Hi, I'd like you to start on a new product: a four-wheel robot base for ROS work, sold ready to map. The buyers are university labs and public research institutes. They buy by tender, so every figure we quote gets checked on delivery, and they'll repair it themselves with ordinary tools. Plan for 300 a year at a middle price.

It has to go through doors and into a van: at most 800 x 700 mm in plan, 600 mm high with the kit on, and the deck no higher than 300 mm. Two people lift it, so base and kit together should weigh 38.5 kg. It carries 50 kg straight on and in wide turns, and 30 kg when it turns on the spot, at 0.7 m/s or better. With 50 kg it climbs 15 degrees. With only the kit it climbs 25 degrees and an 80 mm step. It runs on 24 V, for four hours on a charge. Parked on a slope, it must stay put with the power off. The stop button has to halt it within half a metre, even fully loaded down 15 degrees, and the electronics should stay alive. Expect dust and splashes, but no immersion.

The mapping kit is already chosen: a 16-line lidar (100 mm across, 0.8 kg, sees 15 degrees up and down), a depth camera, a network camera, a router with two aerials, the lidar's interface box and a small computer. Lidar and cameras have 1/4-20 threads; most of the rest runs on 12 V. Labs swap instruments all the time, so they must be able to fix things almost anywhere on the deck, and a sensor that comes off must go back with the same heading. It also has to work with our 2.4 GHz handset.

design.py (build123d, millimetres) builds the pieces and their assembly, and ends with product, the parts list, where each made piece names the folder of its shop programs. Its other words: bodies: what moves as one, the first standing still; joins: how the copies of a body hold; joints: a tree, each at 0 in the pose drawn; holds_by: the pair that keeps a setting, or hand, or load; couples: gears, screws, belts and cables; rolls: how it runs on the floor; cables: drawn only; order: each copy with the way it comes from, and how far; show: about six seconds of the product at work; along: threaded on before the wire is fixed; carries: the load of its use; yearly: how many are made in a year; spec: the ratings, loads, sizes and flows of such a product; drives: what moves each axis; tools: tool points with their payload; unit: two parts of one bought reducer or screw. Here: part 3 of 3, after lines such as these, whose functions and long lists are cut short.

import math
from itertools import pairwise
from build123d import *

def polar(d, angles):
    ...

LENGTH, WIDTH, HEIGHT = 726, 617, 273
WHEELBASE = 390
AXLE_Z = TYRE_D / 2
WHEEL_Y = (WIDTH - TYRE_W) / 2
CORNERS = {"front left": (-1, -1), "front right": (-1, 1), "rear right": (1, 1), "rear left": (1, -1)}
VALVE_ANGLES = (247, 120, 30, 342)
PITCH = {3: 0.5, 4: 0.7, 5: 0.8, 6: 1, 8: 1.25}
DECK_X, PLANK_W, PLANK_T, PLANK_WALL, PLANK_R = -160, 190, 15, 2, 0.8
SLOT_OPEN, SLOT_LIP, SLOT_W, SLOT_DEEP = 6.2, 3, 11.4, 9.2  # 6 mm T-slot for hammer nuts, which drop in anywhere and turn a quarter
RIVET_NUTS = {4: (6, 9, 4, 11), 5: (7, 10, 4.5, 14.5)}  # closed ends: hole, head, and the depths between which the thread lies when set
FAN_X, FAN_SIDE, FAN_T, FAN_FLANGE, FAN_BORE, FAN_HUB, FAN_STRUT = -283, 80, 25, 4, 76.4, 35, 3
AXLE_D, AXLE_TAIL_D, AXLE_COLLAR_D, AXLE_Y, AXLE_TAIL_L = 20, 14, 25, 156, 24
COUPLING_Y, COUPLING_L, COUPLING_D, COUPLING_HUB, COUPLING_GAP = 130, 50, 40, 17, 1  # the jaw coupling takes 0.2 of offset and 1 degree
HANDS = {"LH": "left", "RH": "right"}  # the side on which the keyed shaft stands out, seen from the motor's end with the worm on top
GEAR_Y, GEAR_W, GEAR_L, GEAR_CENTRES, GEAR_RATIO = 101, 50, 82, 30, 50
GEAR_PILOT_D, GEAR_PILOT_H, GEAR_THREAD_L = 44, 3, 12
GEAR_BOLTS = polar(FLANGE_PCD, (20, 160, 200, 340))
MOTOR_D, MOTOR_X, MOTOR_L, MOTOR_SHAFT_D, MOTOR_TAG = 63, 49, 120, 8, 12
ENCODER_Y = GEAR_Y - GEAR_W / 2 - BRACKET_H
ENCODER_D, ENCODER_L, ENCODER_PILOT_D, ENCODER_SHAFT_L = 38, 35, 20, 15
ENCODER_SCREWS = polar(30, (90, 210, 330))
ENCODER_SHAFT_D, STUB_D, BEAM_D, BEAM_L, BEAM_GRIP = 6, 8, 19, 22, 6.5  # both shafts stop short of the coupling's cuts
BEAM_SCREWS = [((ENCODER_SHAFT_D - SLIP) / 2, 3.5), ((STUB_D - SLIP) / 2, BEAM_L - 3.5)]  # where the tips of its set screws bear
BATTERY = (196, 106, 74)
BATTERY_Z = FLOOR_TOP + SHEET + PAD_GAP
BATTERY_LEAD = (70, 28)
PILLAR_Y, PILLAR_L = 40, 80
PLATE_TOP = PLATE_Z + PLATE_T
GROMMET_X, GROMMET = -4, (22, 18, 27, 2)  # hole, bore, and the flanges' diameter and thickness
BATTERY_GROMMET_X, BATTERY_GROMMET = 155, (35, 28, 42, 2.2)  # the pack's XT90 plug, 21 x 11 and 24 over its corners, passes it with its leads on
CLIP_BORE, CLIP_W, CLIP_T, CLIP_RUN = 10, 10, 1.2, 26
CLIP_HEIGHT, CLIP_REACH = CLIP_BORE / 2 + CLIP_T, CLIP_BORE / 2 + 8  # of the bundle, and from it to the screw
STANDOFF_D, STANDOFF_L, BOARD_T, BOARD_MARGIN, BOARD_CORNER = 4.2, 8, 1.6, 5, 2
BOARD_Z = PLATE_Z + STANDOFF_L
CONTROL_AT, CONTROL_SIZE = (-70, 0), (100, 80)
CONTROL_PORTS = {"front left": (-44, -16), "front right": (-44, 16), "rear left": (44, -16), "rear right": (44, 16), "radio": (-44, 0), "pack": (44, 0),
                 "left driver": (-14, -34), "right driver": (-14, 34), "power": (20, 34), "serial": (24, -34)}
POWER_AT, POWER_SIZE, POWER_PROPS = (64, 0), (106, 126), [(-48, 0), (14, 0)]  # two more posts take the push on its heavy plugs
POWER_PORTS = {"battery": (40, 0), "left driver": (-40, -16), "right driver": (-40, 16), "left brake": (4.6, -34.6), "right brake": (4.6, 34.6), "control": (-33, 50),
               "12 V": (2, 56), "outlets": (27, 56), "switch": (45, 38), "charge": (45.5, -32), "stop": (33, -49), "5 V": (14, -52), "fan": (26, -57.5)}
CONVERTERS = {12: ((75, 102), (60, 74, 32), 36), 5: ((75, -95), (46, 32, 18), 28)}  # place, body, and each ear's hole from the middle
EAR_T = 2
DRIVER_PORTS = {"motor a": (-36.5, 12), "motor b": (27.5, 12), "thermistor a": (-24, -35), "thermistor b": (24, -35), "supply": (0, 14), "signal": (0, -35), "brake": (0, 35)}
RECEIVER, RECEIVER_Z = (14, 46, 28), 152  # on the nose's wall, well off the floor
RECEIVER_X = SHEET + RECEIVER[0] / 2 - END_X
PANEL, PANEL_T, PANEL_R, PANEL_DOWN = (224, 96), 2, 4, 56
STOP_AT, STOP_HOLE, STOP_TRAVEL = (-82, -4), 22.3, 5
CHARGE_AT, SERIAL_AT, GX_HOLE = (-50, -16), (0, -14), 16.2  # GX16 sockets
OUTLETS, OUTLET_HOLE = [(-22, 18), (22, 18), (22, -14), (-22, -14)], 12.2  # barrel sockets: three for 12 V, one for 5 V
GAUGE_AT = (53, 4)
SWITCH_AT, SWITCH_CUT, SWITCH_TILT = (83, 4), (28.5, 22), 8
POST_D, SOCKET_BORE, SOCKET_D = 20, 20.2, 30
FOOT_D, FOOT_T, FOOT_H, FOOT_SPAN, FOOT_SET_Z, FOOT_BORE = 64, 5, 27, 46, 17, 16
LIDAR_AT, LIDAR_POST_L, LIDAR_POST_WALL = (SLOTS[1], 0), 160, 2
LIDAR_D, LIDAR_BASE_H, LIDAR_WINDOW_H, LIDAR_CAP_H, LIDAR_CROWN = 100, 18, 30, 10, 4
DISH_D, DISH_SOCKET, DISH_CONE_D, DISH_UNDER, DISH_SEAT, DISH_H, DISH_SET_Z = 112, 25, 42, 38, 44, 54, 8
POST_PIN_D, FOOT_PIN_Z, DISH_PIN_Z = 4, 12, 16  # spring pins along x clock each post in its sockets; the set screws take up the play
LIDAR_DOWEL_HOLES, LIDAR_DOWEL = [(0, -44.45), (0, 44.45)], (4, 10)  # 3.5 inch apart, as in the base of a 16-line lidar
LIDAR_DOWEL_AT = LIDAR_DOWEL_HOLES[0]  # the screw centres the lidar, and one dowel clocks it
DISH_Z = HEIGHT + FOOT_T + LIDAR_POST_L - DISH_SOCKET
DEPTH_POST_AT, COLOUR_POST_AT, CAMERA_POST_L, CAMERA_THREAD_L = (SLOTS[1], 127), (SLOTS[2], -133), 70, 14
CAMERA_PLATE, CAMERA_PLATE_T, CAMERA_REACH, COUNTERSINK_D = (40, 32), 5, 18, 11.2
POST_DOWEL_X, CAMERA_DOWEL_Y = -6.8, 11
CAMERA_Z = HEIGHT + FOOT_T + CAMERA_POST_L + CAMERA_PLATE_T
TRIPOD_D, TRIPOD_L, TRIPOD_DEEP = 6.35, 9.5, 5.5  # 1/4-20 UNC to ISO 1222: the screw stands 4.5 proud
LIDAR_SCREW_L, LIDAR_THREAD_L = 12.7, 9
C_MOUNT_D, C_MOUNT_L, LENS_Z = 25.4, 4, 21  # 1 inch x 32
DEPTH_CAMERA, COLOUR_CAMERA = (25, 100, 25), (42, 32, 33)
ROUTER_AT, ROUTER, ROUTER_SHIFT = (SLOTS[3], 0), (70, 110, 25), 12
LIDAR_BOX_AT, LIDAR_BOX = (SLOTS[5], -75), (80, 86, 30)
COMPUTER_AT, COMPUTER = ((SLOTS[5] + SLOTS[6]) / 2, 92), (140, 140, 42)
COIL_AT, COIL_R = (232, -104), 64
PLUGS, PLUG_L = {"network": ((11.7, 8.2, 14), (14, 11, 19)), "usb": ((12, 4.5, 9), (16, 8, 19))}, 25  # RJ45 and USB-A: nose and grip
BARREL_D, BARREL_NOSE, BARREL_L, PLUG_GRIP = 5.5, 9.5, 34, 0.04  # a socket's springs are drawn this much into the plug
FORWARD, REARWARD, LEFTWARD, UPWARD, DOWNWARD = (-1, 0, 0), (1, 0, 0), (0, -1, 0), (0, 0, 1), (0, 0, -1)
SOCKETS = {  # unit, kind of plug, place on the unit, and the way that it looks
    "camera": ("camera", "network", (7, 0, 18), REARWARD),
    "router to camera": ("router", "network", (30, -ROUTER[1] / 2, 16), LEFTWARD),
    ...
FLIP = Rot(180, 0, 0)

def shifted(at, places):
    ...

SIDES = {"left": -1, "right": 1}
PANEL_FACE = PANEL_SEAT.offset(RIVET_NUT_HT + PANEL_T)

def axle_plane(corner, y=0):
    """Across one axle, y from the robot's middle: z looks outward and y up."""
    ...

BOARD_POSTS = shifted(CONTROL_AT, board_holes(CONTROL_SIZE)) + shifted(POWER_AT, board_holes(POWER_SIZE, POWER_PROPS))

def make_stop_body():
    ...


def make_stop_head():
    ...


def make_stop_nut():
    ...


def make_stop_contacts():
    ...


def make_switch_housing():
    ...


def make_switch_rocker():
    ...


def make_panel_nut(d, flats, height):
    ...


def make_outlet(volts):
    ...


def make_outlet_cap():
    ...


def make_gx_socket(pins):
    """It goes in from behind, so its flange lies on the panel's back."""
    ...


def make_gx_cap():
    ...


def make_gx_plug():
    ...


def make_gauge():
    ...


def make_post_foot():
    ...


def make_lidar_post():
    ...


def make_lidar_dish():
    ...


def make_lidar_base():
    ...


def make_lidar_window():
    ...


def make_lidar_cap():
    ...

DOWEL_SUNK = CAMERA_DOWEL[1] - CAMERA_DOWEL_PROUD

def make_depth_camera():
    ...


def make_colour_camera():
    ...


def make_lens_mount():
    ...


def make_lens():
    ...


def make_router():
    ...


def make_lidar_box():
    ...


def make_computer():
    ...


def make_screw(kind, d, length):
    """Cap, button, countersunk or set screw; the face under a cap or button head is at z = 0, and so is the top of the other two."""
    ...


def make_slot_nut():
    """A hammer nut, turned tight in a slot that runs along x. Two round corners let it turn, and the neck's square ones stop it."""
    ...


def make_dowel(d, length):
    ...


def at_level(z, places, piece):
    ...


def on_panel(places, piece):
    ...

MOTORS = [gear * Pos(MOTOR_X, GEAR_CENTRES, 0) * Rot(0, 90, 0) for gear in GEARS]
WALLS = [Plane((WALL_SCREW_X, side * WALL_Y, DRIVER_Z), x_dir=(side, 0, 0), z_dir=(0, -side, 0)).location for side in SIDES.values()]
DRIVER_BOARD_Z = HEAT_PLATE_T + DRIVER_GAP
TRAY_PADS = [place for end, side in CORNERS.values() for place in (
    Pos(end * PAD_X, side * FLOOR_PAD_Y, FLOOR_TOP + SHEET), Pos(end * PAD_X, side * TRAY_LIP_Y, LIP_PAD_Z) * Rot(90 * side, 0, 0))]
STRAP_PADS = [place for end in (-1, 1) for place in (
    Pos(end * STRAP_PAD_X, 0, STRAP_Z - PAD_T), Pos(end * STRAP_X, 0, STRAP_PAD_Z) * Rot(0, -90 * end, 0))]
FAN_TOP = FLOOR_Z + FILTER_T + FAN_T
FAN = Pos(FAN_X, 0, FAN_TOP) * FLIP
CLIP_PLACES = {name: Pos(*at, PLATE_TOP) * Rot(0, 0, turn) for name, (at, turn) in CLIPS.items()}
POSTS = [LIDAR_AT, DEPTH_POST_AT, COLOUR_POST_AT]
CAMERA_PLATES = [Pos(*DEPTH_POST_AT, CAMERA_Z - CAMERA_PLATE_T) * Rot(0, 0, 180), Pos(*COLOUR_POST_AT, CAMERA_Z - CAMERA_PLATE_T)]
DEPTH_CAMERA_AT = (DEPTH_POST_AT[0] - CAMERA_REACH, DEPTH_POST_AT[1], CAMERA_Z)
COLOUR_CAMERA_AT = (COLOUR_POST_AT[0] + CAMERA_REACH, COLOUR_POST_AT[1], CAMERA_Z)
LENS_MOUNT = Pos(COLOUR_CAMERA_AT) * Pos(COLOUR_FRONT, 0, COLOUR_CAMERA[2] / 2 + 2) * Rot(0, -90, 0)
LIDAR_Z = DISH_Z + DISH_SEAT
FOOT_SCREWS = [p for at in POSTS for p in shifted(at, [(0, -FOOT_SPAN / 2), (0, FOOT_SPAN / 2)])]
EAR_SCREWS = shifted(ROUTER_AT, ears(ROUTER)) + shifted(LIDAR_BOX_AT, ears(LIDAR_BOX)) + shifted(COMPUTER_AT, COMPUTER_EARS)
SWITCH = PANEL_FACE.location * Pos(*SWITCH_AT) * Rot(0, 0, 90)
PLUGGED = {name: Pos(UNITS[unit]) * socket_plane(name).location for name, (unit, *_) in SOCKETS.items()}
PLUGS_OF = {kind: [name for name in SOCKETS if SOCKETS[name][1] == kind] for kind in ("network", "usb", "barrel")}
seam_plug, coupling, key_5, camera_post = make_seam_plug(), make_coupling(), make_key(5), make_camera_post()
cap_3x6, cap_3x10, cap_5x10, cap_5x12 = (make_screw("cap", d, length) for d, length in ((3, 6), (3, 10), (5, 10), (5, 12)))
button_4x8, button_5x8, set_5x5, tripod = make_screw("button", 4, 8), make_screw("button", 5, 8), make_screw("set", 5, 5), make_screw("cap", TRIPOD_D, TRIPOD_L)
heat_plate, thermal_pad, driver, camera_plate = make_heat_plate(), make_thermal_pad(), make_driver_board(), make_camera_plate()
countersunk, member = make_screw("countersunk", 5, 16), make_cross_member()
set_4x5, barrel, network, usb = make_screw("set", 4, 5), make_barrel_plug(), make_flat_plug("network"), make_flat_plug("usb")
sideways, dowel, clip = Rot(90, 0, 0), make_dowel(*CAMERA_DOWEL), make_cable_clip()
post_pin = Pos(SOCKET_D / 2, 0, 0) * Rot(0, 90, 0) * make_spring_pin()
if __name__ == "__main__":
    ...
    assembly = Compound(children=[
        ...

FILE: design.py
        *on_panel([STOP_AT], make_stop_body()),  # Stop body
        *on_panel([STOP_AT], make_stop_head()),  # Stop head
        *on_panel([STOP_AT], make_stop_nut()),  # Stop nut
        *on_panel([STOP_AT], make_stop_contacts()),  # Stop contacts
        SWITCH * make_switch_housing(),  # Switch housing-1
        SWITCH * Pos(0, 0, 1.1) * Rot(0, SWITCH_TILT, 0) * make_switch_rocker(),  # Switch rocker-1
        *on_panel(OUTLETS[:3], make_outlet(12)),  # Outlet
        *on_panel(OUTLETS[3:], make_outlet(5)),  # Outlet 5 V
        *on_panel([(*OUTLETS[3], 2)], make_outlet_cap()),  # Outlet cap
        *on_panel([(*p, -PANEL_T) for p in OUTLETS], FLIP * make_panel_nut(12, 14, 4.3)),  # Outlet nut
        *on_panel([(*p, 2) for p in OUTLETS[:3]], barrel),  # Barrel plug
        *on_panel([CHARGE_AT], make_gx_socket(2)),  # Charging socket
        *on_panel([CHARGE_AT], make_gx_cap()),  # Socket cap
        *on_panel([SERIAL_AT], make_gx_socket(4)),  # Serial socket
        *on_panel([CHARGE_AT, SERIAL_AT], make_panel_nut(16, 18, 2)),  # Socket nut
        *on_panel([SERIAL_AT], make_gx_plug()),  # Serial plug
        *on_panel([GAUGE_AT], make_gauge()),  # Gauge

        *at_level(HEIGHT - SLOT_LIP, FOOT_SCREWS + EAR_SCREWS, Rot(0, 0, 90) * make_slot_nut()),  # Slot nut
        *at_level(HEIGHT, POSTS, make_post_foot()),  # Post foot
        *at_level(HEIGHT + FOOT_T, FOOT_SCREWS, cap_5x12),  # Foot screw
        *at_level(HEIGHT + FOOT_SET_Z, POSTS, sideways * Pos(0, 0, POST_D / 2 + 5) * set_5x5),  # Post set screw
        Pos(*LIDAR_AT, DISH_Z + DISH_SET_Z) * sideways * Pos(0, 0, POST_D / 2 + 5) * set_5x5,  # Post set screw-4
        *at_level(HEIGHT + FOOT_PIN_Z, POSTS, post_pin),  # Post pin
        Pos(*LIDAR_AT, DISH_Z + DISH_PIN_Z) * post_pin,  # Post pin-4
        Pos(*LIDAR_AT, HEIGHT + FOOT_T) * make_lidar_post(),  # Lidar post-1
        Pos(*LIDAR_AT, DISH_Z) * make_lidar_dish(),  # Lidar dish-1
        Pos(*LIDAR_AT, LIDAR_Z) * make_lidar_base(),  # Lidar base-1
        Pos(*LIDAR_AT, LIDAR_Z + LIDAR_BASE_H) * make_lidar_window(),  # Lidar window-1
        Pos(*LIDAR_AT, LIDAR_Z + LIDAR_BASE_H + LIDAR_WINDOW_H) * make_lidar_cap(),  # Lidar cap-1
        Pos(*LIDAR_AT, DISH_Z + DISH_UNDER) * FLIP * make_screw("cap", TRIPOD_D, LIDAR_SCREW_L),  # Lidar screw-1
        Pos(*LIDAR_AT, DISH_Z + DISH_UNDER) * Pos(*LIDAR_DOWEL_AT) * make_dowel(*LIDAR_DOWEL),  # Lidar dowel-1
        *[plate * Pos(0, 0, -CAMERA_POST_L) * camera_post for plate in CAMERA_PLATES],  # Camera post
        *[plate * camera_plate for plate in CAMERA_PLATES],  # Camera plate
        *[plate * Pos(at) * dowel for plate in CAMERA_PLATES for at in ((POST_DOWEL_X, 0, -DOWEL_SUNK), (CAMERA_REACH, CAMERA_DOWEL_Y, 0))],  # Camera dowel
        *at_level(CAMERA_Z, POSTS[1:], countersunk),  # Camera plate screw
        *[plate * Pos(CAMERA_REACH, 0, 0) * FLIP * tripod for plate in CAMERA_PLATES],  # Tripod screw
        Pos(DEPTH_CAMERA_AT) * make_depth_camera(),  # Depth camera-1
        Pos(COLOUR_CAMERA_AT) * make_colour_camera(),  # Colour camera-1
        LENS_MOUNT * make_lens_mount(),  # Lens mount-1
        LENS_MOUNT * Pos(0, 0, LENS_Z) * make_lens(),  # Lens-1
        Pos(*ROUTER_AT, HEIGHT) * make_router(),  # Router-1
        Pos(*LIDAR_BOX_AT, HEIGHT) * make_lidar_box(),  # Lidar box-1
        Pos(*COMPUTER_AT, HEIGHT) * make_computer(),  # Computer-1
        *at_level(HEIGHT + EAR_T, EAR_SCREWS, cap_5x10),  # Ear screw
        *[PLUGGED[name] * barrel for name in PLUGS_OF["barrel"]],  # Barrel plug
        *[PLUGGED[name] * network for name in PLUGS_OF["network"][:2]],  # Camera network plug
        *[PLUGGED[name] * network for name in PLUGS_OF["network"][2:]],  # Network plug
        *[PLUGGED[name] * usb for name in PLUGS_OF["usb"]],  # USB plug
    ])


# ---------------------------------------------------------------- wiring

OUT_OF_PANEL, INTO_PANEL = tuple(PANEL_FACE.z_dir), tuple(-PANEL_FACE.z_dir)
BOARD_TOP = BOARD_Z + BOARD_T
XT90, XT60, XT30, VH, MINI_FIT, MICRO_FIT = 10.9, 7.2, 5, 3.96, 5.5, 3  # pin pitches of the keyed board plugs
LOOM_Z = 232  # the harness runs at this height between boards and deck
BIGHT_X, BIGHT_Y, BIGHT_Z = 250, 28, 125
LEFT_SEATS, RIGHT_SEATS = polar(7, range(0, 360, 60)), polar(7.4, range(0, 360, 40))  # where the leads of each loom lie in its clip


def cable(d, finish, *corners):
    """A lead along straight runs, bent at each corner as widely as the runs allow."""
    corners = [Vector(c) for c in corners]
    runs = [b - a for a, b in pairwise(corners)]
    room = [run.length * (0.5 if 0 < k < len(runs) - 1 else 1) for k, run in enumerate(runs)]
    points = [(corners[0], runs[0])]
    for corner, (before, after), reach in zip(corners[1:], pairwise(run.normalized() for run in runs), map(min, pairwise(room))):
        if before.get_angle(after) < 1:
            continue
        crest = corner + (after - before).normalized() * reach * math.tan(math.radians(before.get_angle(after)) / 4)
        points += [(corner - before * reach, before), (crest, before + after), (corner + after * reach, after)]
    points.append((corners[-1], runs[-1]))
    points = points[:1] + [b for a, b in pairwise(points) if (b[0] - a[0]).length > d / 4]
    return {"d": d, "finish": f"{finish} plastic", "through": [["frame", tuple(at), tuple(way.normalized())] for at, way in points]}


def terminal(at, way, run, across=(0, 0, 0), count=1):
    """The first run of each lead that leaves a row of terminals."""
    ends = [Vector(at) + Vector(across) * (k - (count - 1) / 2) for k in range(count)]
    return [(end, end + Vector(way) * run) for end in ends]


def leads(d, start, end, *corners, colours=("red", "black", "brown")):
    """Leads side by side, from one row of terminals to another."""
    spread = [Vector(d, d, d) * 0.8 * (k - (len(start) - 1) / 2) for k in range(len(start))]
    return [cable(d, colour, *a, *[Vector(c) + off for c in corners], *reversed(b)) for colour, a, b, off in zip(colours, start, end, spread)]


def multicore(d, colour, start, end, *corners):
    return leads(d, start, end, *corners, colours=[colour])


def clipped(d, start, end, clip, seats, before=(), after=(), colours=("red", "black")):
    """Leads that pass straight through a P-clip on the electronics plate, each in its seat of the bundle."""
    place, found = CLIP_PLACES[clip], []
    outward = math.copysign(1, place.y_axis.direction.dot(place.position))
    for colour, a, b, (u, v) in zip(colours, start, end, seats):
        run = [(place * Pos(u, outward * y, CLIP_HEIGHT + v)).position for y in (-CLIP_RUN, 0, CLIP_RUN)]
        off = place.x_axis.direction * u + Vector(0, 0, v)
        found.append(cable(d, colour, *a, *[Vector(c) + off for c in before], *run, *[Vector(c) + off for c in after], *reversed(b)))
    return found


def to_panel(d, start, end, name, seats, before=(), **more):
    """The loom hangs in a bight behind its clip, so that the panel lifts out with its leads on."""
    return clipped(d, start, end, f"{name} loom", seats, before, [(BIGHT_X, SIDES[name] * BIGHT_Y, BIGHT_Z)], **more)


def on_control(port, top=LOOM_Z, *row):
    return terminal((*shifted(CONTROL_AT, [CONTROL_PORTS[port]])[0], BOARD_TOP), UPWARD, top - BOARD_TOP, *row)


def on_power(port, top=LOOM_Z, *row):
    return terminal((*shifted(POWER_AT, [POWER_PORTS[port]])[0], BOARD_TOP), UPWARD, top - BOARD_TOP, *row)


def on_driver(side, port, run, pitch=0, count=1):
    return terminal((WALLS[side > 0] * Pos(*DRIVER_PORTS[port], DRIVER_BOARD_Z + BOARD_T)).position, (0, -side, 0), run, (side * pitch, 0, 0), count)


def on_converter(volts, end, y):
    (x, middle), (length, _, height), _ = CONVERTERS[volts]
    return terminal((x + end * length / 2, middle + y, PLATE_TOP + height / 2), (end, 0, 0), 18, (0, 4, 0), 2)

def behind_panel(at, deep, pitch=0, count=1, run=16):
    return terminal(PANEL_FACE.from_local_coords((*at, -deep)), INTO_PANEL, run, (0, pitch, 0), count)


def before_panel(at, high, run):
    return terminal(PANEL_FACE.from_local_coords((*at, high)), OUT_OF_PANEL, run)


def on_plug(name, run):
    _, kind, _, way = SOCKETS[name]
    return terminal((PLUGGED[name] * Pos(0, 0, BARREL_L if kind == "barrel" else PLUG_L)).position, way, run)


def coil(start, end, low, high, droop=0):
    """The corners of a loose coil of spare cable, between two angles."""
    steps = (end - start) // 45
    turns = [(math.radians(start + 45 * k), low + (high - low) * k / steps) for k in range(steps + 1)]
    rounds = [(COIL_R + 5 + 6 * math.sin(a / 2.3), a, z) for a, z in turns]
    return [(COIL_AT[0] + r * math.cos(a), COIL_AT[1] + r * math.sin(a), z - droop * math.cos(a)) for r, a, z in rounds]


def wheel_cables(corner):
    along, side = CORNERS[corner]
    channel, end = "b" if along == side else "a", Vector(along * (WHEELBASE / 2 - MOTOR_X - MOTOR_L), side * GEAR_Y, AXLE_Z + GEAR_CENTRES)
    tags = terminal(end - Vector(3 * along, 0, 0), (-along, 0, 0), 14, (0, 0, 2 * MOTOR_TAG), 2)
    port = on_driver(side, f"motor {channel}", 22, XT30, 2)
    thermistor = multicore(2, "white", terminal(end + Vector(0, 16 * side, -16), (-along, 0, 0), 10), on_driver(side, f"thermistor {channel}", 22), (along * 16, side * 140, 122))
    outlet = (along * WHEELBASE / 2, side * (ENCODER_Y + 8 - ENCODER_L), AXLE_Z + ENCODER_D / 2 + 5)
    if along < 0:
        return leads(3, tags, port) + thermistor + multicore(4, "grey", terminal(outlet, UPWARD, 85), on_control(corner))
    grommet = (GROMMET_X + 4, side * 3)
    return (leads(3, tags, port, (14, side * 142, 158)) + thermistor
            + multicore(4, "grey", terminal(outlet, UPWARD, 31), on_control(corner), (140, side * 24, 180), (75, side * 3, 180), (*grommet, 180), (*grommet, LOOM_Z)))


def driver_cables(name):
    side, port = SIDES[name], f"{name} driver"
    return (clipped(3.6, on_power(port, 246, (XT60, 0, 0), 2), on_driver(side, "supply", 42, XT60, 2), port, [(-1.9, -2.3), (1.9, -2.3)], [(10, side * 72, 246)])
            + clipped(4.5, on_control(port), on_driver(side, "signal", 36), port, [(-1.5, 2)], [(-30, side * 78, LOOM_Z)], [(-4, side * 154, 150)], colours=["blue"])
            + clipped(3, on_power(f"{name} brake", 238), on_driver(side, "brake", 24), port, [(2.5, 2)], [(20, side * 70, 238)], colours=["yellow"]))


def outlet_leads(k):
    pins = on_power("outlets", LOOM_Z + 4 * k, (VH, 0, 0), 6)[2 * k:2 * k + 2]
    return to_panel(2.2, pins, OUTLET_TAGS[k], "right", RIGHT_SEATS[2 * k:2 * k + 2])


OUTLET_TAGS = [behind_panel(at, 18.5, 6, 2) for at in OUTLETS]
SWITCH_TAGS = [tag for x, y in ((5.5, 0), (5.5, 10), (-5.5, 10)) for tag in behind_panel(shifted(SWITCH_AT, [(x, y)])[0], 26)]
STOP_SCREWS = terminal(PANEL_FACE.from_local_coords((STOP_AT[0], STOP_AT[1] + 4.85, -43)), PANEL_FACE.y_dir, 25, (0, 28, 0), 2)
BATTERY_RISE_X = BATTERY_GROMMET_X + 7  # the leads rise at the back of their grommet, which leaves the plug its length
BATTERY_PLUG = terminal((POWER_AT[0] + POWER_SIZE[0] / 2, 0, BOARD_TOP + 5), REARWARD, BATTERY_RISE_X - POWER_AT[0] - POWER_SIZE[0] / 2, (0, XT90, 0), 2)
CONVERTER_PLUG = on_power("12 V", 244, (VH, 0, 0), 4)

# Rails
#   24 V      battery with its protection board, 18 Ah: 31 A at the drives' rating and 53 A at most, by 6 mm2 and an XT90 plug.
#             It is charged through the 2-pin socket, a 5 A fuse and a diode that keeps the socket's pins dead
#   24 V SW   through a 10 A fuse of its own and the main switch: both converters, the gauge and the logic's regulator; behind a 0.75 A polyfuse, the fan and the stop button
#   RUN       24 V SW behind the stop button: the coils of all six relays, and the drivers' precharge through 220 ohms
#   24 V MOT  one for each side, through a 30 A fuse and a relay for 30 A at 30 V DC: 14 A rated, 23 A in peaks
#   12 V      converter, 10 A: three outlets, each behind a 4 A polyfuse, for computer (2.5 A), lidar (0.8 A) and router with its PoE port (0.8 A)
#   5 V       converter, limited to 5 A: its one outlet and nothing else
#   5 V LOG   regulator on the power board, 1 A: the control board with encoders and receiver (0.4 A), which makes 3.3 V
# Loads and inputs
#   motors    7 A, 11.5 A in peaks, 16 A from rest, where the gate driver chops it: one full bridge each, by a pair of 1.5 mm2 with an XT30 plug
#   drivers   a pair of 2.5 mm2 with XT60 plugs and a 2-core coil lead from the power board; PWM, enable, currents and temperatures by a 10-core cable from the control board
#   encoders  a shielded 4-core cable each to a timer input of the control board
#   stop      it opens RUN: both sides' relays drop and cut 24 V MOT, each motor's relay parts it from its bridge, and the logic stays alive.
#             The coils return through a transistor that the controller switches on only after a reset from host or radio, with both rails precharged;
#             its watchdog, a dead rail or an overvoltage switches it off. A rail that stays up after a stop reports a welded contact
#   brakes    each motor's relay falls back onto 12 ohms across the motor, without power: 1.6 A and 0.13 N m at the rotor at full speed. The worm, driven back at an
#             efficiency of 0.33, adds its friction, which rises as it slows until it locks. With 50 kg a front gearbox takes 10 N m on the level and 15 to 18 N m
#             down 15 degrees, within its peak of 20, and the robot stops in 0.2 and 0.4 m. The controller ramps its own stops at 1.2 m/s2 at most
#   heat      a thermistor in each motor, by a 2-core lead to its driver, and one in the pack; the controller lowers the current from 90 C and 50 C
#   fan       0.1 A by a 2-core lead from the power board, with 150 mm of slack and an in-line plug for the cassette.
#             Half its free flow takes 10 W/K and the shell 4.5, so the 370 W lost at the rating warm the air by 26 K
#   radio     3-core cable to the control board; host: 4-core cable to the serial socket, and a USB serial lead to the computer
#   sensors   lidar by its sealed cable to its box; box and router by network cable, depth camera by USB to the computer; colour camera to the router's PoE port
# No two plugs with different jobs fit each other. The board plugs and the sleeves over all tags behind the panel aren't drawn
CABLES = [
    *leads(5, terminal((BATTERY_LEAD[0] + 7, BATTERY_LEAD[1], BATTERY_Z + BATTERY[2] + 4), REARWARD, 22, (0, 6, 0), 2), BATTERY_PLUG, (BATTERY_RISE_X, 0, 166)),
    *multicore(2, "white", terminal((*BATTERY_LEAD, BATTERY_Z + BATTERY[2] + 8), UPWARD, 18), on_control("pack", 226), (55, 9, 191), (GROMMET_X - 3, 0, 191), (GROMMET_X - 3, 0, 226)),
    *[lead for name in SIDES for lead in driver_cables(name)],
    *[lead for corner in CORNERS for lead in wheel_cables(corner)],
    *multicore(3, "white", terminal((RECEIVER_X + RECEIVER[0] / 2, 0, RECEIVER_Z + RECEIVER[2] / 2), REARWARD, 60), on_control("radio"), (-215, 0, LOOM_Z)),
    *multicore(2.5, "black", terminal((FAN_X, -FAN_SIDE / 2, FAN_TOP - 1), LEFTWARD, 30), on_power("fan", 228),
               (-312, -112, 90), (-262, -160, 90), (-255, -58, 190), (-150, -58, 226), (-20, -66, 228)),
    *multicore(4, "white", on_power("control", 230), on_control("power", 230)),
    *to_panel(4, on_control("serial", 242), behind_panel(SERIAL_AT, 14, run=32), "left", [(0, 0)], [(20, -25, 242), (105, -25, 242)], colours=["grey"]),
    *to_panel(1.6, on_power("stop", LOOM_Z, (MICRO_FIT, 0, 0), 2), STOP_SCREWS, "left", LEFT_SEATS[1:3], colours=("yellow", "yellow")),
    *to_panel(2.2, on_power("charge", 238, (0, VH, 0), 2), behind_panel(CHARGE_AT, 14, 7.6, 2, 22), "left", LEFT_SEATS[3:5]),
    *to_panel(2.2, on_power("switch", LOOM_Z, (0, VH, 0), 3), SWITCH_TAGS, "right", RIGHT_SEATS[6:], colours=("red", "brown", "black")),
    *leads(2.2, SWITCH_TAGS[1:], behind_panel(GAUGE_AT, 29, 6, 2), colours=("brown", "black")),
    *leads(2.2, on_converter(12, -1, -22), CONVERTER_PLUG[:2], (27, 72, 244)), *leads(2.2, on_converter(12, 1, -28), CONVERTER_PLUG[:1:-1], (123, 66, 244)),
    *leads(2.2, on_converter(5, -1, 9), on_power("5 V", 236, (0, MINI_FIT, 0), 2), (34, -76, 236)),
    *[lead for k in range(3) for lead in outlet_leads(k)],
    *to_panel(2.2, on_converter(5, 1, -9), OUTLET_TAGS[3], "left", LEFT_SEATS[::5]),

    # The kit's cables lie loose on the deck.
    *multicore(5, "#f5d428", on_plug("camera", 60), on_plug("router to camera", 26), *coil(225, 2270, 360, 331, 12), (125, -80, 358), (72, -104, 322)),
    *multicore(5, "black", terminal((LIDAR_AT[0] + LIDAR_D / 2 + 8, 0, LIDAR_Z + LIDAR_BASE_H - 4), REARWARD, 62),
               terminal((LIDAR_BOX_AT[0] - 25, LIDAR_BOX_AT[1] - LIDAR_BOX[1] / 2, HEIGHT + 15), LEFTWARD, 36),
               (-52, 0, 375), (-40, 40, 318), (20, 12, 306), (125, -55, 309), *coil(180, 2295, 293, 321, 12), (135, -145, 318)),
    *multicore(3.5, "black", terminal(Vector(DEPTH_CAMERA_AT) + Vector(DEPTH_CAMERA[0] / 2 - 4, -30, DEPTH_CAMERA[2] / 2), REARWARD, 25), on_plug("computer to depth camera", 30),
               (10, 120, 320), (255, 150, 320)),
    *multicore(4, "white", before_panel(SERIAL_AT, 37, 45), on_plug("computer serial", 45), (376, -65, 288), (374, -125, 222), (315, -155, 232), (240, -140, 277),
               (200, -110, 276), (205, -30, 276), (270, 70, 272)),
    *multicore(4, "grey", on_plug("router to computer", 40), on_plug("computer to router", 30), (200, 2, 280), (255, 15, 277)),
    *multicore(4, "grey", on_plug("box to computer", 22), on_plug("computer to box", 40), (205, -5, 299), (262, 35, 304)),
    *multicore(3.5, "black", before_panel(OUTLETS[0], BARREL_L + 2, 26), on_plug("box supply", 30), (245, -30, 302)),
    *multicore(3.5, "black", before_panel(OUTLETS[1], BARREL_L + 2, 26), on_plug("router supply", 40), (240, -5, 292), (185, -12, 281)),
    *multicore(3.5, "black", before_panel(OUTLETS[2], BARREL_L + 2, 40), on_plug("computer supply", 20), (290, 44, 308)),
]


# ---------------------------------------------------------------- product

def copies(name, *numbers):
    return [f"{name}-{n}" for n in numbers]


def of_unit(name, unit, each):
    """The copies that belong to one wheel or driver, which has each of them."""
    return copies(name, *range((unit - 1) * each + 1, unit * each + 1))


def of_motor(name, wheel):
    """One part of a wheel's gear motor; the hands take turns round the robot."""
    return f"{name} {'LH' if wheel % 2 else 'RH'}-{(wheel + 1) // 2}"


def made(folder, material, finish, threads=None):
    return {"folder": folder, "material": material, "finish": finish, **({"threads": threads} if threads else {})}


def bought(name, material, finish, grams, threads=None, **more):
    return {"bought": name, "material": material, "finish": finish, "grams": grams, **({"threads": threads} if threads else {}), **more}


def thread(male, d, pitch, start, end, at=(0, 0)):
    return {"male": male, "d": d, "pitch": pitch, "from": [*at, start], "to": [*at, end]}


def put(names, way=None, travel=60, **more):
    return {"put": [names] if isinstance(names, str) else names, **({"from": list(way), "travel": travel} if way else {}), **more}


YELLOW, ORANGE, BLACK = "#f5a818 paint", "#ee4a1c paint", "#1b1b1e paint"
GEAR_MOTORS = {hand: f"worm gearbox motor {hand}, drive shaft 14 on the {side} and encoder stub 8 opposite, 24 V 130 W 7 A, 3000 rpm, 50:1, 60 rpm, 12 N m, with thermistor"
               for hand, side in HANDS.items()}
GEAR_THREADS = [thread(False, 5, PITCH[5], face * GEAR_W / 2, face * (GEAR_W / 2 - GEAR_THREAD_L), p) for p in GEAR_BOLTS for face in (-1, 1)]
JAW_COUPLING = "jaw coupling 40 x 50, aluminium hubs, keyed bores 14, spider 98 Shore A, 21 N m, 42 N m peak"
AXIAL_FAN = "axial fan 80 x 80 x 25, 24 V, 64 m3/h, ribbed frame with closed corners"
ENCODER = "incremental encoder 38 mm, 400 lines, 5 V, 6 mm shaft"
TYRE = "pneumatic tyre 4.10/3.50-4 with inner tube, 250 x 85, 135 kg"
STOP = "latching mushroom stop switch 24 V 6 A, one NC contact, for a 22 mm hole"
ROCKER = "lit rocker switch 31 x 25, cut-out 28.5 x 22, 2-pole, 16 A, 24 V lamp, splash-proof type"
OUTLET = "DC power outlet 5.5 x 2.5 with M12 nut, 24 V 5 A"
LIDAR = "16-line spinning lidar 12 V 9 W"
CAMERA = "network camera with C-mount, PoE 3 W"
TRIPOD_THREAD = [thread(False, TRIPOD_D, 1.27, 0, TRIPOD_DEEP)]

PIECES = {
    "Tub": made("tub", "mild steel S235", YELLOW),
    "Nose wall": made("nose_wall", "steel DC01", YELLOW),
    "Nose hood": made("nose_hood", "steel DC01", YELLOW),
    "Tail wall": made("tail_wall", "steel DC01", YELLOW),
    "Tail hood": made("tail_hood", "steel DC01", YELLOW),
    "Doubler": made("doubler", "mild steel S235", YELLOW),
    "Cross member": made("cross_member", "mild steel S235", YELLOW),
    "Inlet grille": made("inlet_grille", "steel DC01", YELLOW),
    "Window": made("window", "acrylic", "#3a2414 plastic"),
    "Deck gasket": made("deck_gasket", "foam", "black foam"),
    "Seam gasket": made("seam_gasket", "foam", "black foam"),
    "Seam plug": made("seam_plug", "foam", "black foam"),
    "Panel gasket": made("panel_gasket", "foam", "black foam"),
    "Deck plank": made("deck_plank", "aluminium 6063-T6", "anodised aluminium"),
    "Lap plank": made("lap_plank", "aluminium 6063-T6", "anodised aluminium"),
    "Bearing housing": made("bearing_housing", "aluminium 6061-T6", BLACK),
    "Motor mount": made("motor_mount", "aluminium 6061-T6", "anodised aluminium"),
    "Axle": made("axle", "steel C45", "blackened steel"),
    "Seal sleeve": made("seal_sleeve", "stainless steel 420", "stainless steel"),
    "Encoder bracket": made("encoder_bracket", "aluminium 6063-T6", "aluminium"),
    "Hub": made("hub", "aluminium 6061-T6", "anodised aluminium"),
    "Hub washer": made("hub_washer", "mild steel S235", "zinc steel"),
    "Rim half": made("rim_half", "steel DC01", ORANGE),
    "Inner rim half": made("inner_rim_half", "steel DC01", ORANGE),
    "Battery tray": made("battery_tray", "aluminium 5052-H32", "aluminium"),
    "Battery strap": made("battery_strap", "aluminium 5052-H32", "aluminium"),
    "Battery pad": made("battery_pad", "foam", "black foam"),
    "Electronics plate": made("electronics_plate", "aluminium 5052-H32", "aluminium"),
    "Control board": made("control_board", "FR4", "green"),
    "Power board": made("power_board", "FR4", "green"),
    "Driver board": made("driver_board", "FR4", "green"),
    "Heat plate": made("heat_plate", "aluminium 6061-T6", "aluminium"),
    "Thermal pad": made("thermal_pad", "silicone", "blue rubber"),
    "Control panel": made("control_panel", "aluminium 6061-T6", "anodised aluminium"),
    "Post foot": made("post_foot", "aluminium 6061-T6", "anodised aluminium"),
    "Lidar post": made("lidar_post", "aluminium 6061-T6", "anodised aluminium"),
    "Lidar dish": made("lidar_dish", "aluminium 6061-T6", BLACK),
    "Camera post": made("camera_post", "aluminium 6061-T6", BLACK),
    "Camera plate": made("camera_plate", "aluminium 6061-T6", BLACK),

    "Tyre": bought(TYRE, "rubber", "black rubber", 900),
    "Inner tube": bought(TYRE, "butyl rubber", "black rubber", 180, flexible=True),
    **{f"Gearbox case {hand}": bought(name, "aluminium A380", "grey paint", 620, GEAR_THREADS) for hand, name in GEAR_MOTORS.items()},
    **{f"Gearbox output {hand}": bought(name, "steel and bronze", "brass", 330) for hand, name in GEAR_MOTORS.items()},
    **{f"Motor stator {hand}": bought(name, "steel and ferrite", "black paint", 850) for hand, name in GEAR_MOTORS.items()},
    **{f"Motor rotor {hand}": bought(name, "steel and copper", "copper", 550) for hand, name in GEAR_MOTORS.items()},
    "Coupling": bought(JAW_COUPLING, "aluminium", "aluminium", 58,
                       [{"male": False, "d": 5, "pitch": PITCH[5], "from": [0, -COUPLING_D / 2, COUPLING_HUB / 2], "to": [0, -AXLE_TAIL_D / 2, COUPLING_HUB / 2]}]),
    "Coupling spider": bought(JAW_COUPLING, "polyurethane rubber", "red rubber", 8),
    "Encoder body": bought(ENCODER, "aluminium", "dark grey paint", 105, [thread(False, 3, PITCH[3], 0, -6, p) for p in ENCODER_SCREWS]),
    "Encoder shaft": bought(ENCODER, "stainless steel", "stainless steel", 6),
    "Beam coupling": bought("beam coupling 19 x 22 for set screws, bores 6 and 8", "aluminium", "aluminium", 13,
                            [{"male": False, "d": 4, "pitch": PITCH[4], "from": [0, BEAM_D / 2, z], "to": [0, r, z]} for r, z in BEAM_SCREWS]),
    "Bearing outer ring": {"bought": "BEARING 6004"},
    "Bearing inner ring": {"bought": "BEARING 6004"},
    "Bore circlip": bought("bore circlip DIN 472 42 x 1.75, groove 44.5 x 1.85", "spring steel", "blackened spring steel", 5.4, flexible=True),
    "Shaft circlip": bought("shaft circlip DIN 471 20 x 1.2, groove 19 x 1.3", "spring steel", "blackened spring steel", 1.3, flexible=True),
    "Shaft seal": bought("rotary lip seal 25 x 37 x 7 with dust lip, NBR", "rubber", "black rubber", 8),
    "Hub key": bought("parallel key DIN6885 A 6 x 6 x 20, steel C45", "steel C45", "bright steel", 5.3),
    **{n: bought("parallel key DIN6885 A 5 x 5 x 20, steel C45", "steel C45", "bright steel", 3.7) for n in ("Axle key", "Output key")},
    "Battery": bought("lithium polymer battery pack 24 V 18 Ah, 40 A, 60 A peak, cased in epoxy board, with handles, protection board and thermistor",
                      "lithium polymer cells", "blue plastic", 2700),
    "Converter 12 V": bought("DC-DC converter 24 V to 12 V 10 A, potted, current-limited", "aluminium", "aluminium", 230),
    "Converter 5 V": bought("DC-DC converter 24 V to 5 V 5 A, potted, current-limited", "aluminium", "aluminium", 50),
    "Receiver": bought("2.4 GHz radio receiver 5 V, serial output", "ABS", "black plastic", 15),
    "Fan frame": bought(AXIAL_FAN, "pbt, glass-filled", "black plastic", 48),
    "Fan rotor": bought(AXIAL_FAN, "pbt, glass-filled, on a steel ring magnet", "dark grey plastic", 30),
    "Fan filter": bought("stainless mesh dust filter 80 x 80 in an aluminium frame", "aluminium", "aluminium", 14),
    "Pillar": bought("male-female hexagon standoff M5 x 80 + 8, 10 across flats, aluminium", "aluminium", "aluminium", 19,
                     [thread(True, 5, PITCH[5], 0, -8), thread(False, 5, PITCH[5], PILLAR_L, PILLAR_L - 10)]),
    "Driver spacer": bought("aluminium round spacer M3 x 3, plain, outside 6", "aluminium", "plain aluminium", 0.16),
    "Grommet": bought("open wiring grommet, hole 22, bore 18, panel 2", "rubber", "black rubber", 1.8, flexible=True),
    "Battery grommet": bought("rubber grommet for a 35 mm hole, 35 x 28, 2 mm panel", "rubber", "black rubber", 5.3, flexible=True),
    **{name: bought(f"closed-end blind rivet nut M{d}, flat head, sheet 0.5-3, steel", "zinc steel", "zinc steel", grams, [thread(False, d, PITCH[d], -RIVET_NUTS[d][2], -RIVET_NUTS[d][3])])
       for name, d, grams in (("Rivet nut", 5, 3), ("Panel rivet nut", 4, 2))},
    **{name: bought(f"serrated hex flange bolt M8 x {length}, class 8.8, zinc plated, DIN 6921", "steel, class 8.8", "zinc steel", grams, [thread(True, 8, PITCH[8], -2.5, -length)])
       for name, length, grams in (("Wheel bolt", 16, 15.5), ("Axle bolt", 20, 17))},
    "Cable clip": bought("nylon P-clip 10 mm, 10 wide, M4, black", "pa6", "black plastic", 0.9),
    "Slot nut": bought("hammer nut for profile 20, slot 6, M5, steel", "mild steel", "zinc steel", 1, [thread(False, 5, PITCH[5], 1.3, -3.1)]),
    "Post pin": bought("slotted spring pin ISO 8752 4 x 30, heavy duty, stainless", "stainless spring steel", "stainless steel", 1.8),
    "Stop body": bought(STOP, "pa6", "black plastic", 14, [thread(True, 22, 1.5, -13, -0.5)]),
    "Stop head": bought(STOP, "pa6", "red plastic", 9),
    "Stop nut": bought(STOP, "pa6", "grey plastic", 4, [thread(False, 22, 1.5, -PANEL_T - 6, -PANEL_T)]),
    "Stop contacts": bought(STOP, "pa6", "grey plastic", 17),
    "Switch housing": bought(ROCKER, "pa66", "black plastic", 11.2),
    "Switch rocker": bought(ROCKER, "pc", "#8c1a14 plastic", 3.8),
    "Outlet": bought(OUTLET, "pa6, glass-filled", "black plastic", 2.6, [thread(True, 12, 1, -14, 0)]),
    "Outlet 5 V": bought("DC power outlet 5.5 x 2.1 for an M12 nut, 24 V 5 A", "pa6, glass-filled", "black plastic", 2.6, [thread(True, 12, 1, -14, 0)]),
    "Outlet cap": bought("rubber dust cap for a 5.5 mm barrel socket", "rubber", "black rubber", 0.7),
    "Socket cap": bought("rubber dust cap for a GX16 socket", "rubber", "black rubber", 2),
    "Outlet nut": bought(OUTLET, "brass, nickel-plated", "nickel", 2.1, [thread(False, 12, 1, 0, 4.3)]),
    "Barrel plug": bought("DC barrel plug 5.5 x 2.5, moulded on its lead", "PVC and brass", "#1c2a48 plastic", 6),
    "Camera network plug": bought("RJ45 plug with boot, moulded on its lead", "PVC and brass", "#f5d428 plastic", 5),
    "Network plug": bought("RJ45 plug with boot, moulded on its lead", "PVC and brass", "grey plastic", 5),
    "USB plug": bought("USB-A plug, moulded on its lead", "PVC and brass", "black plastic", 5),
    "Charging socket": bought("GX16-2 chassis socket, rear mounting, 7 A", "zinc alloy", "nickel", 11, [thread(True, 16, 1, -PANEL_T, 11.5 - PANEL_T)]),
    "Serial socket": bought("GX16-4 chassis socket, rear mounting, 5 A", "zinc alloy", "nickel", 12, [thread(True, 16, 1, -PANEL_T, 11.5 - PANEL_T)]),
    "Socket nut": bought("panel nut M16 x 1, 18 across flats", "brass, nickel plated", "nickel", 1.4, [thread(False, 16, 1, 0, 2)]),
    "Serial plug": bought("GX16-4 plug, moulded on its USB serial lead", "zinc alloy", "dark grey paint", 18, [thread(False, 16, 1, 4, 9.5)]),
    "Gauge": bought("snap-in LED battery gauge 24 V, for a 16 mm hole, potted", "pc", "black plastic", 7),
    "Lidar base": bought(LIDAR, "aluminium", "aluminium", 380, [thread(False, TRIPOD_D, 1.27, 0, LIDAR_THREAD_L)]),
    "Lidar window": bought(LIDAR, "pc", "#10161a plastic", 350),
    "Lidar cap": bought(LIDAR, "aluminium", "aluminium", 100),
    "Depth camera": bought("stereo depth camera, USB 5 V 2 W", "aluminium", "black paint", 80, TRIPOD_THREAD),
    "Colour camera": bought(CAMERA, "aluminium", "#8c1a14 paint", 80, TRIPOD_THREAD),
    "Lens mount": bought(CAMERA, "aluminium", "aluminium", 18, [thread(False, C_MOUNT_D, 0.794, LENS_Z, LENS_Z - 6)]),
    "Lens": bought("C-mount lens 6 mm f/1.4", "aluminium and glass", "black paint", 75, [thread(True, C_MOUNT_D, 0.794, 0, -C_MOUNT_L)]),
    "Router": bought("wireless router 12 V 10 W with two aerials and an 802.3af PoE output, 48 V from its own step-up", "steel", "black paint", 280),
    "Lidar box": bought("lidar interface box 12 V", "ABS", "black plastic", 170),
    "Computer": bought("fanless x86 computer 12 V 30 W", "aluminium", "dark grey paint", 1000),
    **{name: bought(f"socket cap screw 1/4-20 UNC x {inches}", "stainless steel", "stainless steel", grams, [thread(True, TRIPOD_D, 1.27, 0, -length)])
       for name, inches, length, grams in (("Tripod screw", "3/8", TRIPOD_L, 5.3), ("Lidar screw", "1/2", LIDAR_SCREW_L, 6))},
    **{name: {"bought": size} for size, names in {
        "ISO4762 M3x6": ("Encoder screw", "Board screw"), "ISO4762 M3x10": ("Driver screw",), "ISO4762 M5x10": ("Bracket screw", "Strap screw", "Plate screw"),
        "ISO4762 M5x16": ("Gearbox screw",), "ISO7380 M4x8": ("Converter screw", "Clip screw"), "ISO4026 M4x5": ("Beam set screw",), "ISO4026 M5x10": ("Coupling set screw",),
        "CLINCH M4": ("Clinch nut M4", "Floor nut"), "CLINCH M5": ("Clinch nut M5",), "STANDOFF M3x8": ("Standoff",), "STUD M5x12": ("Rim stud",), "ISO7040 M5": ("Rim nut",),
        "STUD M4x35": ("Fan stud",), "ISO10511 M4": ("Fan nut",)}.items() for name in names},
    **{name: {"bought": size, "material": "stainless steel", "finish": finish} for name, size, finish in (  # these stand in the weather
        ("Housing screw", "ISO4762 M6x25", "stainless steel"), ("Deck screw", "ISO4762 M5x20", "stainless steel"), ("Foot screw", "ISO4762 M5x12", "stainless steel"),
        ("Ear screw", "ISO4762 M5x10", "stainless steel"), ("Camera plate screw", "ISO10642 M5x16", "stainless steel"), ("Post set screw", "ISO4026 M5x5", "stainless steel"),
        ("Panel screw", "ISO7380 M4x12", "blackened stainless steel"), ("Wall screw", "ISO7380 M5x8", "blackened stainless steel"), ("Fan screw", "ISO7380 M4x8", "stainless steel"),
        ("Mount screw", "ISO4762 M5x16", "stainless steel"), ("Lidar dowel", "ISO2338 4x10", "stainless steel"), ("Camera dowel", "ISO2338 3x8", "stainless steel"))},
}

WHEELS = list(enumerate(CORNERS, 1))
HOSTS = {"camera": "Colour camera-1", "router": "Router-1", "box": "Lidar box-1", "computer": "Computer-1"}
KIT_PLUGS = list(zip(copies("Barrel plug", 4, 5, 6) + copies("Camera network plug", 1, 2) + copies("Network plug", 1, 2, 3, 4) + copies("USB plug", 1, 2),
                     [SOCKETS[name] for kind in ("barrel", "network", "usb") for name in PLUGS_OF[kind]]))


def wheel_body(k):
    single = ("Axle", "Seal sleeve", "Shaft circlip", "Hub key", "Axle key", "Output key", "Coupling spider", "Beam coupling", "Encoder shaft",
              "Hub", "Rim half", "Inner rim half", "Tyre", "Inner tube", "Hub washer", "Axle bolt")
    several = {"Bearing inner ring": 2, "Beam set screw": 2, "Wheel bolt": 4, "Rim stud": 4, "Rim nut": 4}
    return ([f"{n}-{k}" for n in single] + [of_motor("Gearbox output", k)] + copies("Coupling", k, k + 4) + copies("Coupling set screw", k, k + 4)
            + [copy for n, each in several.items() for copy in of_unit(n, k, each)])


def wheel_joins(k):
    return [[f"Doubler-{k}", "Tub-1", "weld"], [f"Doubler-{k}", f"Cross member-{(k + 1) // 2}", "weld"], [f"Shaft seal-{k}", f"Bearing housing-{k}", "press"],
            *[[ring, f"Axle-{k}", "press"] for ring in of_unit("Bearing inner ring", k, 2)],
            *[[stud, f"Rim half-{k}", "press"] for stud in of_unit("Rim stud", k, 4)],
            *[[f"Tyre-{k}", f"{rim}-{k}", "press"] for rim in ("Rim half", "Inner rim half")]]  # it is the air that presses the beads onto the rim


def drive_steps(k, corner):
    """One gear motor with its mount and encoder is screwed to the wall; then the bearing cartridge goes in from outside, its axle turned until the jaws meet."""
    along, side = CORNERS[corner]
    out, inward = (0, side, 0), (0, -side, 0)
    turned = (axle_plane((along, side)).location * Rot(0, 0, VALVE_ANGLES[k - 1]))
    key_way, screw_way = turned.x_axis.direction, turned.y_axis.direction
    inner, outer = ([f"Bearing {ring} ring-{n}" for ring in ("outer", "inner")] for n in (2 * k - 1, 2 * k))
    return [
        {"group": f"encoder {k}", "steps": [put(f"Encoder bracket-{k}"), put([f"Encoder body-{k}", f"Encoder shaft-{k}"], inward), put(of_unit("Encoder screw", k, 3), out),
                                            put(f"Beam coupling-{k}", out), put(f"Beam set screw-{2 * k - 1}", UPWARD, 30)]},
        {"group": f"drive {k}", "steps": [
            put([of_motor(n, k) for n in ("Gearbox case", "Gearbox output", "Motor stator", "Motor rotor")]), put(f"Output key-{k}", key_way, 20), put(f"Coupling-{k}", out),
            put(f"Coupling set screw-{k}", -screw_way, 30), put(f"Coupling spider-{k}", out), put(f"Motor mount-{k}", out, 90), put(of_unit("Gearbox screw", k, 4), out, 100),
            put(f"@encoder {k}", inward), put(of_unit("Bracket screw", k, 2), inward, 90), put(f"Beam set screw-{2 * k}", UPWARD, 50)]},
        {"group": f"cartridge {k}", "steps": [
            put(f"Bearing housing-{k}"), put(f"Shaft seal-{k}", inward, 80), put(outer, inward, 70), put(f"Bore circlip-{k}", inward), put(f"Axle-{k}", inward, 120), put(inner, inward), put(f"Shaft circlip-{k}", inward),
            put(f"Seal sleeve-{k}", out), put([f"Axle key-{k}", f"Hub key-{k}"], key_way, 20), put(f"Coupling-{k + 4}", inward), put(f"Coupling set screw-{k + 4}", screw_way, 30)]},
        put(f"@drive {k}", path=[[0, -4 * side, 0], [0, 0, 48], [0, -21 * side, 0], [100 if along < 0 else -42, 0, 0], [0, 0, 200]]), put(of_unit("Mount screw", k, 2), out),
        put(f"@cartridge {k}", out, 90), put(of_unit("Housing screw", k, 4), out)]


def wheel_steps(k, corner):
    side = CORNERS[corner][1]
    out = (0, side, 0)
    return [{"group": f"rim {k}", "steps": [put(f"Rim half-{k}"), put(of_unit("Rim stud", k, 4), out)]},
            {"group": f"wheel {k}", "steps": [put(f"Inner rim half-{k}"), put([f"Tyre-{k}", f"Inner tube-{k}"], out, 100), put(f"@rim {k}", out), put(of_unit("Rim nut", k, 4), (0, -side, 0))]},
            put(f"Hub-{k}", out), put(f"Hub washer-{k}", out), put(f"Axle bolt-{k}", out), put(f"@wheel {k}", out, 100), put(of_unit("Wheel bolt", k, 4), out)]


def driver_steps(k, side):
    inward = (0, -side, 0)
    return [{"group": f"driver {k}", "steps": [put(f"Heat plate-{k}"), put([f"Thermal pad-{k}", *of_unit("Driver spacer", k, 4)], inward), put(f"Driver board-{k}", inward),
                                               put(of_unit("Driver screw", k, 4), inward)]},
            put(f"@driver {k}", path=[[0, -30 * side, 0], [0, 0, 200]]), put(of_unit("Wall screw", k, 2), (0, side, 0))]


def slot_nut_steps():
    """Each nut drops in along its slot and turns a quarter."""
    return [put(f"Slot nut-{n}", UPWARD, 20, turn={"at": [x, y, HEIGHT], "axis": [0, 0, 1], "angle": 90}) for n, (x, y) in enumerate(FOOT_SCREWS + EAR_SCREWS, 1)]


def camera_steps(k, camera):
    return [put(f"Camera post-{k}"), put(f"Camera dowel-{2 * k - 1}", UPWARD), put(f"Camera plate-{k}", UPWARD), put([f"Camera plate screw-{k}", f"Camera dowel-{2 * k}"], UPWARD),
            put(camera, UPWARD), put(f"Tripod screw-{k}", DOWNWARD, 90)]


def pads(places):
    return copies("Battery pad", *[n for n, place in enumerate(TRAY_PADS + STRAP_PADS, 1) if place in places])


# The shell is powder-coated once the tail hood is welded on. The pack's plug is fed up through its grommet as the electronics plate comes down,
# and the harness is plugged in before the deck closes.
ORDER = [
    put("Tub-1"), put(of_unit("Floor nut", 1, 4), UPWARD), *[put(f"Doubler-{k}", (0, -CORNERS[c][1], 0)) for k, c in WHEELS],
    *[step for k, nuts in ((1, (1, 2, 5)), (2, (3, 4, 6))) for step in (
        {"group": f"member {k}", "steps": [put(f"Cross member-{k}"), put(copies("Clinch nut M5", *nuts), DOWNWARD)]}, put(f"@member {k}", path=[[0, 0, 90], [(2 * k - 3) * 300, 0, 0]]))],
    put("Nose wall-1", (-1, 0, 0)), put("Tail wall-1", (1, 0, 0)), put("Nose hood-1", UPWARD),
    put("Tail hood-1", UPWARD), put(of_unit("Rivet nut", 1, 8), UPWARD), put(of_unit("Panel rivet nut", 1, 6), OUT_OF_PANEL),
    put("Window-1", path=[[30, 0, 0], [0, 0, 20], [250, 0, 0], [0, 0, 200]]), put("Receiver-1", path=[[30, 0, 0], [0, 0, 20], [250, 0, 0], [0, 0, 200]]),
    {"group": "fan cassette", "steps": [put("Inlet grille-1"), put(of_unit("Fan stud", 1, 4), DOWNWARD), put("Fan filter-1", UPWARD), put(["Fan frame-1", "Fan rotor-1"], UPWARD),
                                        put(of_unit("Fan nut", 1, 4), UPWARD)]},
    put("@fan cassette", DOWNWARD, 40), put(of_unit("Fan screw", 1, 4), DOWNWARD, 20),
    *[step for k, c in WHEELS for step in drive_steps(k, c)],
    *[step for k, side in enumerate(SIDES.values(), 1) for step in driver_steps(k, side)],
    {"group": "tray", "steps": [put("Battery tray-1"), put(pads(TRAY_PADS), UPWARD, 100)]}, put("@tray", UPWARD, 200), put("Battery-1", UPWARD, 200),
    {"group": "strap", "steps": [put("Battery strap-1"), put(pads(STRAP_PADS), DOWNWARD)]}, put("@strap", UPWARD, 200),
    put(copies("Strap screw", 1, 2), UPWARD, 200), put(of_unit("Pillar", 1, 4), UPWARD, 200),
    {"group": "electronics", "steps": [
        put("Electronics plate-1"), put(of_unit("Standoff", 1, len(BOARD_POSTS)) + of_unit("Clinch nut M4", 1, 8), DOWNWARD), put(["Grommet-1", "Battery grommet-1"], UPWARD),
        put(["Control board-1", "Power board-1", "Converter 12 V-1", "Converter 5 V-1"], UPWARD), put(of_unit("Board screw", 1, len(BOARD_POSTS)) + of_unit("Converter screw", 1, 4), UPWARD)]},
    put("@electronics", path=[[0, 0, 6], [10, 0, 0], [0, 0, 120]]), put(of_unit("Plate screw", 1, 4), UPWARD, 100),
    {"group": "panel", "steps": [
        put("Control panel-1"), put(["Stop body-1", "Stop head-1"], OUT_OF_PANEL), put("Stop nut-1", INTO_PANEL), put("Stop contacts-1", INTO_PANEL),
        put(["Switch housing-1", "Switch rocker-1"], OUT_OF_PANEL), put([*of_unit("Outlet", 1, 3), "Outlet 5 V-1", "Gauge-1"], OUT_OF_PANEL),
        put([*of_unit("Outlet nut", 1, 4), "Charging socket-1", "Serial socket-1"], INTO_PANEL), put(copies("Socket nut", 1, 2), OUT_OF_PANEL)]},
    put("Panel gasket-1", OUT_OF_PANEL), put("@panel", OUT_OF_PANEL, 80), put(of_unit("Panel screw", 1, 6), OUT_OF_PANEL),
    put(of_unit("Cable clip", 1, 4), UPWARD, 100), put(of_unit("Clip screw", 1, 4), UPWARD, 100),
    *[step for k, c in WHEELS for step in wheel_steps(k, c)],
    put("Deck gasket-1", UPWARD), put("Deck plank-1", UPWARD), put("Seam gasket-1", UPWARD), put(copies("Seam plug", 1, 2), REARWARD),
    put("Lap plank-1", path=[[0, 0, 2], [3, 0, 0], [0, 0, 60]]),
    put(of_unit("Deck screw", 1, 8), UPWARD), *slot_nut_steps(),
    put([*of_unit("Post foot", 1, 3), "Router-1", "Lidar box-1", "Computer-1"], UPWARD), put(of_unit("Foot screw", 1, 6) + of_unit("Ear screw", 1, 8), UPWARD),
    {"group": "depth camera", "steps": camera_steps(1, "Depth camera-1")},
    {"group": "colour camera", "steps": [*camera_steps(2, ["Colour camera-1", "Lens mount-1"]), put("Lens-1", FORWARD)]},
    {"group": "lidar", "steps": [put("Lidar dish-1"), put("Lidar dowel-1", UPWARD), put(["Lidar base-1", "Lidar window-1", "Lidar cap-1"], UPWARD), put("Lidar screw-1", DOWNWARD),
                                 put("Lidar post-1", DOWNWARD), put("Post pin-4", FORWARD, 40), put("Post set screw-4", LEFTWARD, 20)]},
    *[step for n, mast in ((2, "depth camera"), (1, "lidar"), (3, "colour camera")) for step in (
        put(f"@{mast}", UPWARD), put(f"Post pin-{n}", FORWARD, 40), put(f"Post set screw-{n}", LEFTWARD, 20))],
    put([*of_unit("Barrel plug", 1, 3), "Serial plug-1", "Outlet cap-1", "Socket cap-1"], OUT_OF_PANEL), *[put(plug, way, 16) for plug, (*_, way) in KIT_PLUGS],
]

product = {
    "name": "Four-wheel skid-steer ROS mobile base with mapping kit",
    "yearly": 300,
    "pieces": PIECES,
    "bodies": {"frame": ["Tub-1"], **{f"{c} wheel": wheel_body(k) for k, c in WHEELS}, **{f"{c} rotor": [of_motor("Motor rotor", k)] for k, c in WHEELS},
               "stop head": ["Stop head-1"], "rocker": ["Switch rocker-1"], "fan": ["Fan rotor-1"]},

    # The shell's seams are TIG welded and dressed; doublers and cross members are stitch welded.
    # Screws without serrations or lock nuts take threadlocker; the housings' flanges, the main switch and the gauge take sealant, and the heat plates thermal paste;
    # none is listed as glue
    "joins": [
        *[[n, "Tub-1", "weld"] for n in ("Nose wall-1", "Tail wall-1", "Nose hood-1", "Tail hood-1", "Cross member-1", "Cross member-2")],
        ["Nose hood-1", "Nose wall-1", "weld"], ["Tail hood-1", "Tail wall-1", "weld"],
        *[join for k, _ in WHEELS for join in wheel_joins(k)],
        ["Window-1", "Nose wall-1", "glue"],  # all round on 1 mm acrylic foam tape, which lets it grow on the steel; the tape isn't drawn
        ["Deck gasket-1", "Tub-1", "glue"], ["Seam gasket-1", "Deck plank-1", "glue"], ["Panel gasket-1", "Tail hood-1", "glue"],
        *[[plug, "Deck plank-1", "glue"] for plug in copies("Seam plug", 1, 2)],
        *[[pad, holder, "glue"] for places, holder in ((TRAY_PADS, "Battery tray-1"), (STRAP_PADS, "Battery strap-1")) for pad in pads(places)],
        ["Receiver-1", "Nose wall-1", "glue"], *[[f"Thermal pad-{k}", f"Heat plate-{k}", "glue"] for k in (1, 2)],  # by adhesive tape, and by the pad's own tack
        *[[nut, "Tub-1", "crimp"] for nut in of_unit("Rivet nut", 1, 8)], *[[nut, "Tail hood-1", "crimp"] for nut in of_unit("Panel rivet nut", 1, 6)],
        *[[f"Clinch nut M5-{n}", f"Cross member-{k}", "press"] for k, nuts in ((1, (1, 2, 5)), (2, (3, 4, 6))) for n in nuts],
        *[[nut, "Tub-1", "press"] for nut in of_unit("Floor nut", 1, 4)], *[[stud, "Inlet grille-1", "press"] for stud in of_unit("Fan stud", 1, 4)],
        *[[part, "Electronics plate-1", "press"] for part in of_unit("Clinch nut M4", 1, 8) + of_unit("Standoff", 1, len(BOARD_POSTS))],
        *[[f"Post pin-{n}", socket, "press"] for n, socket in enumerate([*of_unit("Post foot", 1, 3), "Lidar dish-1"], 1)],
        ["Lidar dowel-1", "Lidar dish-1", "press"],
        *[[dowel, f"{seat}-{k}", "press"] for k in (1, 2) for dowel, seat in zip(of_unit("Camera dowel", k, 2), ("Camera post", "Camera plate"))],
        ["Outlet cap-1", "Outlet 5 V-1", "press"], ["Socket cap-1", "Charging socket-1", "press"],
        *[[part, "Control panel-1", "snap"] for part in ("Switch housing-1", "Gauge-1")],
        *[[f"Barrel plug-{n}", f"Outlet-{n}", "press"] for n in (1, 2, 3)],  # barrel and USB plugs are held by their sockets' spring contacts
        *[[plug, HOSTS[unit], "snap" if kind == "network" else "press"] for plug, (unit, kind, *_) in KIT_PLUGS],
    ],
    "joints": [
        *[{"name": f"{c} wheel", "type": "hinge", "on": "frame", "moves": f"{c} wheel", "at": axle_plane(CORNERS[c], WHEEL_Y).origin, "axis": [0, -1, 0]} for c in CORNERS],
        *[{"name": f"{c} rotor", "type": "hinge", "on": "frame", "moves": f"{c} rotor", "at": motor.position, "axis": [1, 0, 0]} for c, motor in zip(CORNERS, MOTORS)],
        {"name": "fan", "type": "hinge", "on": "frame", "moves": "fan", "at": FAN.position, "axis": [0, 0, 1]},
        {"name": "stop button", "type": "slide", "on": "frame", "moves": "stop head", "at": PANEL_FACE.from_local_coords((*STOP_AT, 10)), "axis": INTO_PANEL, "range": [0, STOP_TRAVEL],
         "holds_by": ["Stop head-1", "Stop body-1"]},
        {"name": "main switch", "type": "hinge", "on": "frame", "moves": "rocker", "at": (SWITCH * Pos(0, 0, 1.1)).position, "axis": SWITCH.y_axis.direction, "range": [-2 * SWITCH_TILT, 0],
         "holds_by": ["Switch rocker-1", "Switch housing-1"]},
    ],
    "couples": [{"follows": f"{c} rotor", "drive": f"{c} wheel", "ratio": GEAR_RATIO, "between": [of_motor("Motor rotor", k), of_motor("Gearbox output", k)], "unit": True}
                for k, c in WHEELS],
    # The motor has 0.063 N m/A, 0.6 ohms and 0.45 A without load. Running, 0.41 N m x 50 x 0.6 is 12 N m at 7 A, and 11.5 A give 20; 60 rpm on a 250 mm tyre is 0.79 m/s.
    # From rest the worm's efficiency is 0.42, so it holds the robot on a slope without power; 20 N m then take 16 A, at so low a duty that the supply gives 7 A.
    "drives": [{"joint": f"{c} wheel", "by": [of_motor("Motor stator", k), of_motor("Motor rotor", k)], "rated": 12, "peak": 20, "speed": 360} for k, c in WHEELS],
    "rolls": {"along": [-1, 0, 0], "wheels": [[f"{c} wheel", f"Tyre-{k}"] for k, c in WHEELS]},  # it also turns, by skidding
    "tools": [{"on": "Deck plank-1", "at": [DECK_X + PLANK_W, 0, HEIGHT], "payload_kg": 50}],
    "carries": [{"on": ["Deck plank-1", "Lap plank-1"], "newtons": 490}],
    "cables": CABLES,
    "order": ORDER,
    "show": [{"move": {"roll": 800}, "seconds": 2}, {"move": {"roll": 0}, "seconds": 2}, {"move": {"stop button": STOP_TRAVEL}, "seconds": 0.5}],
    # Gaskets, caps and the boards' lacquer keep splashes off, and the floor drains; it is vented, and has no IP number.
    "spec": {"size": [LENGTH, WIDTH, None], "grams": 38500, "volts": 24, "watts": 100, "run_hours": 4,
             "loads": [{"joint": f"{c} wheel", "newton_metres": 20} for c in CORNERS]},
}
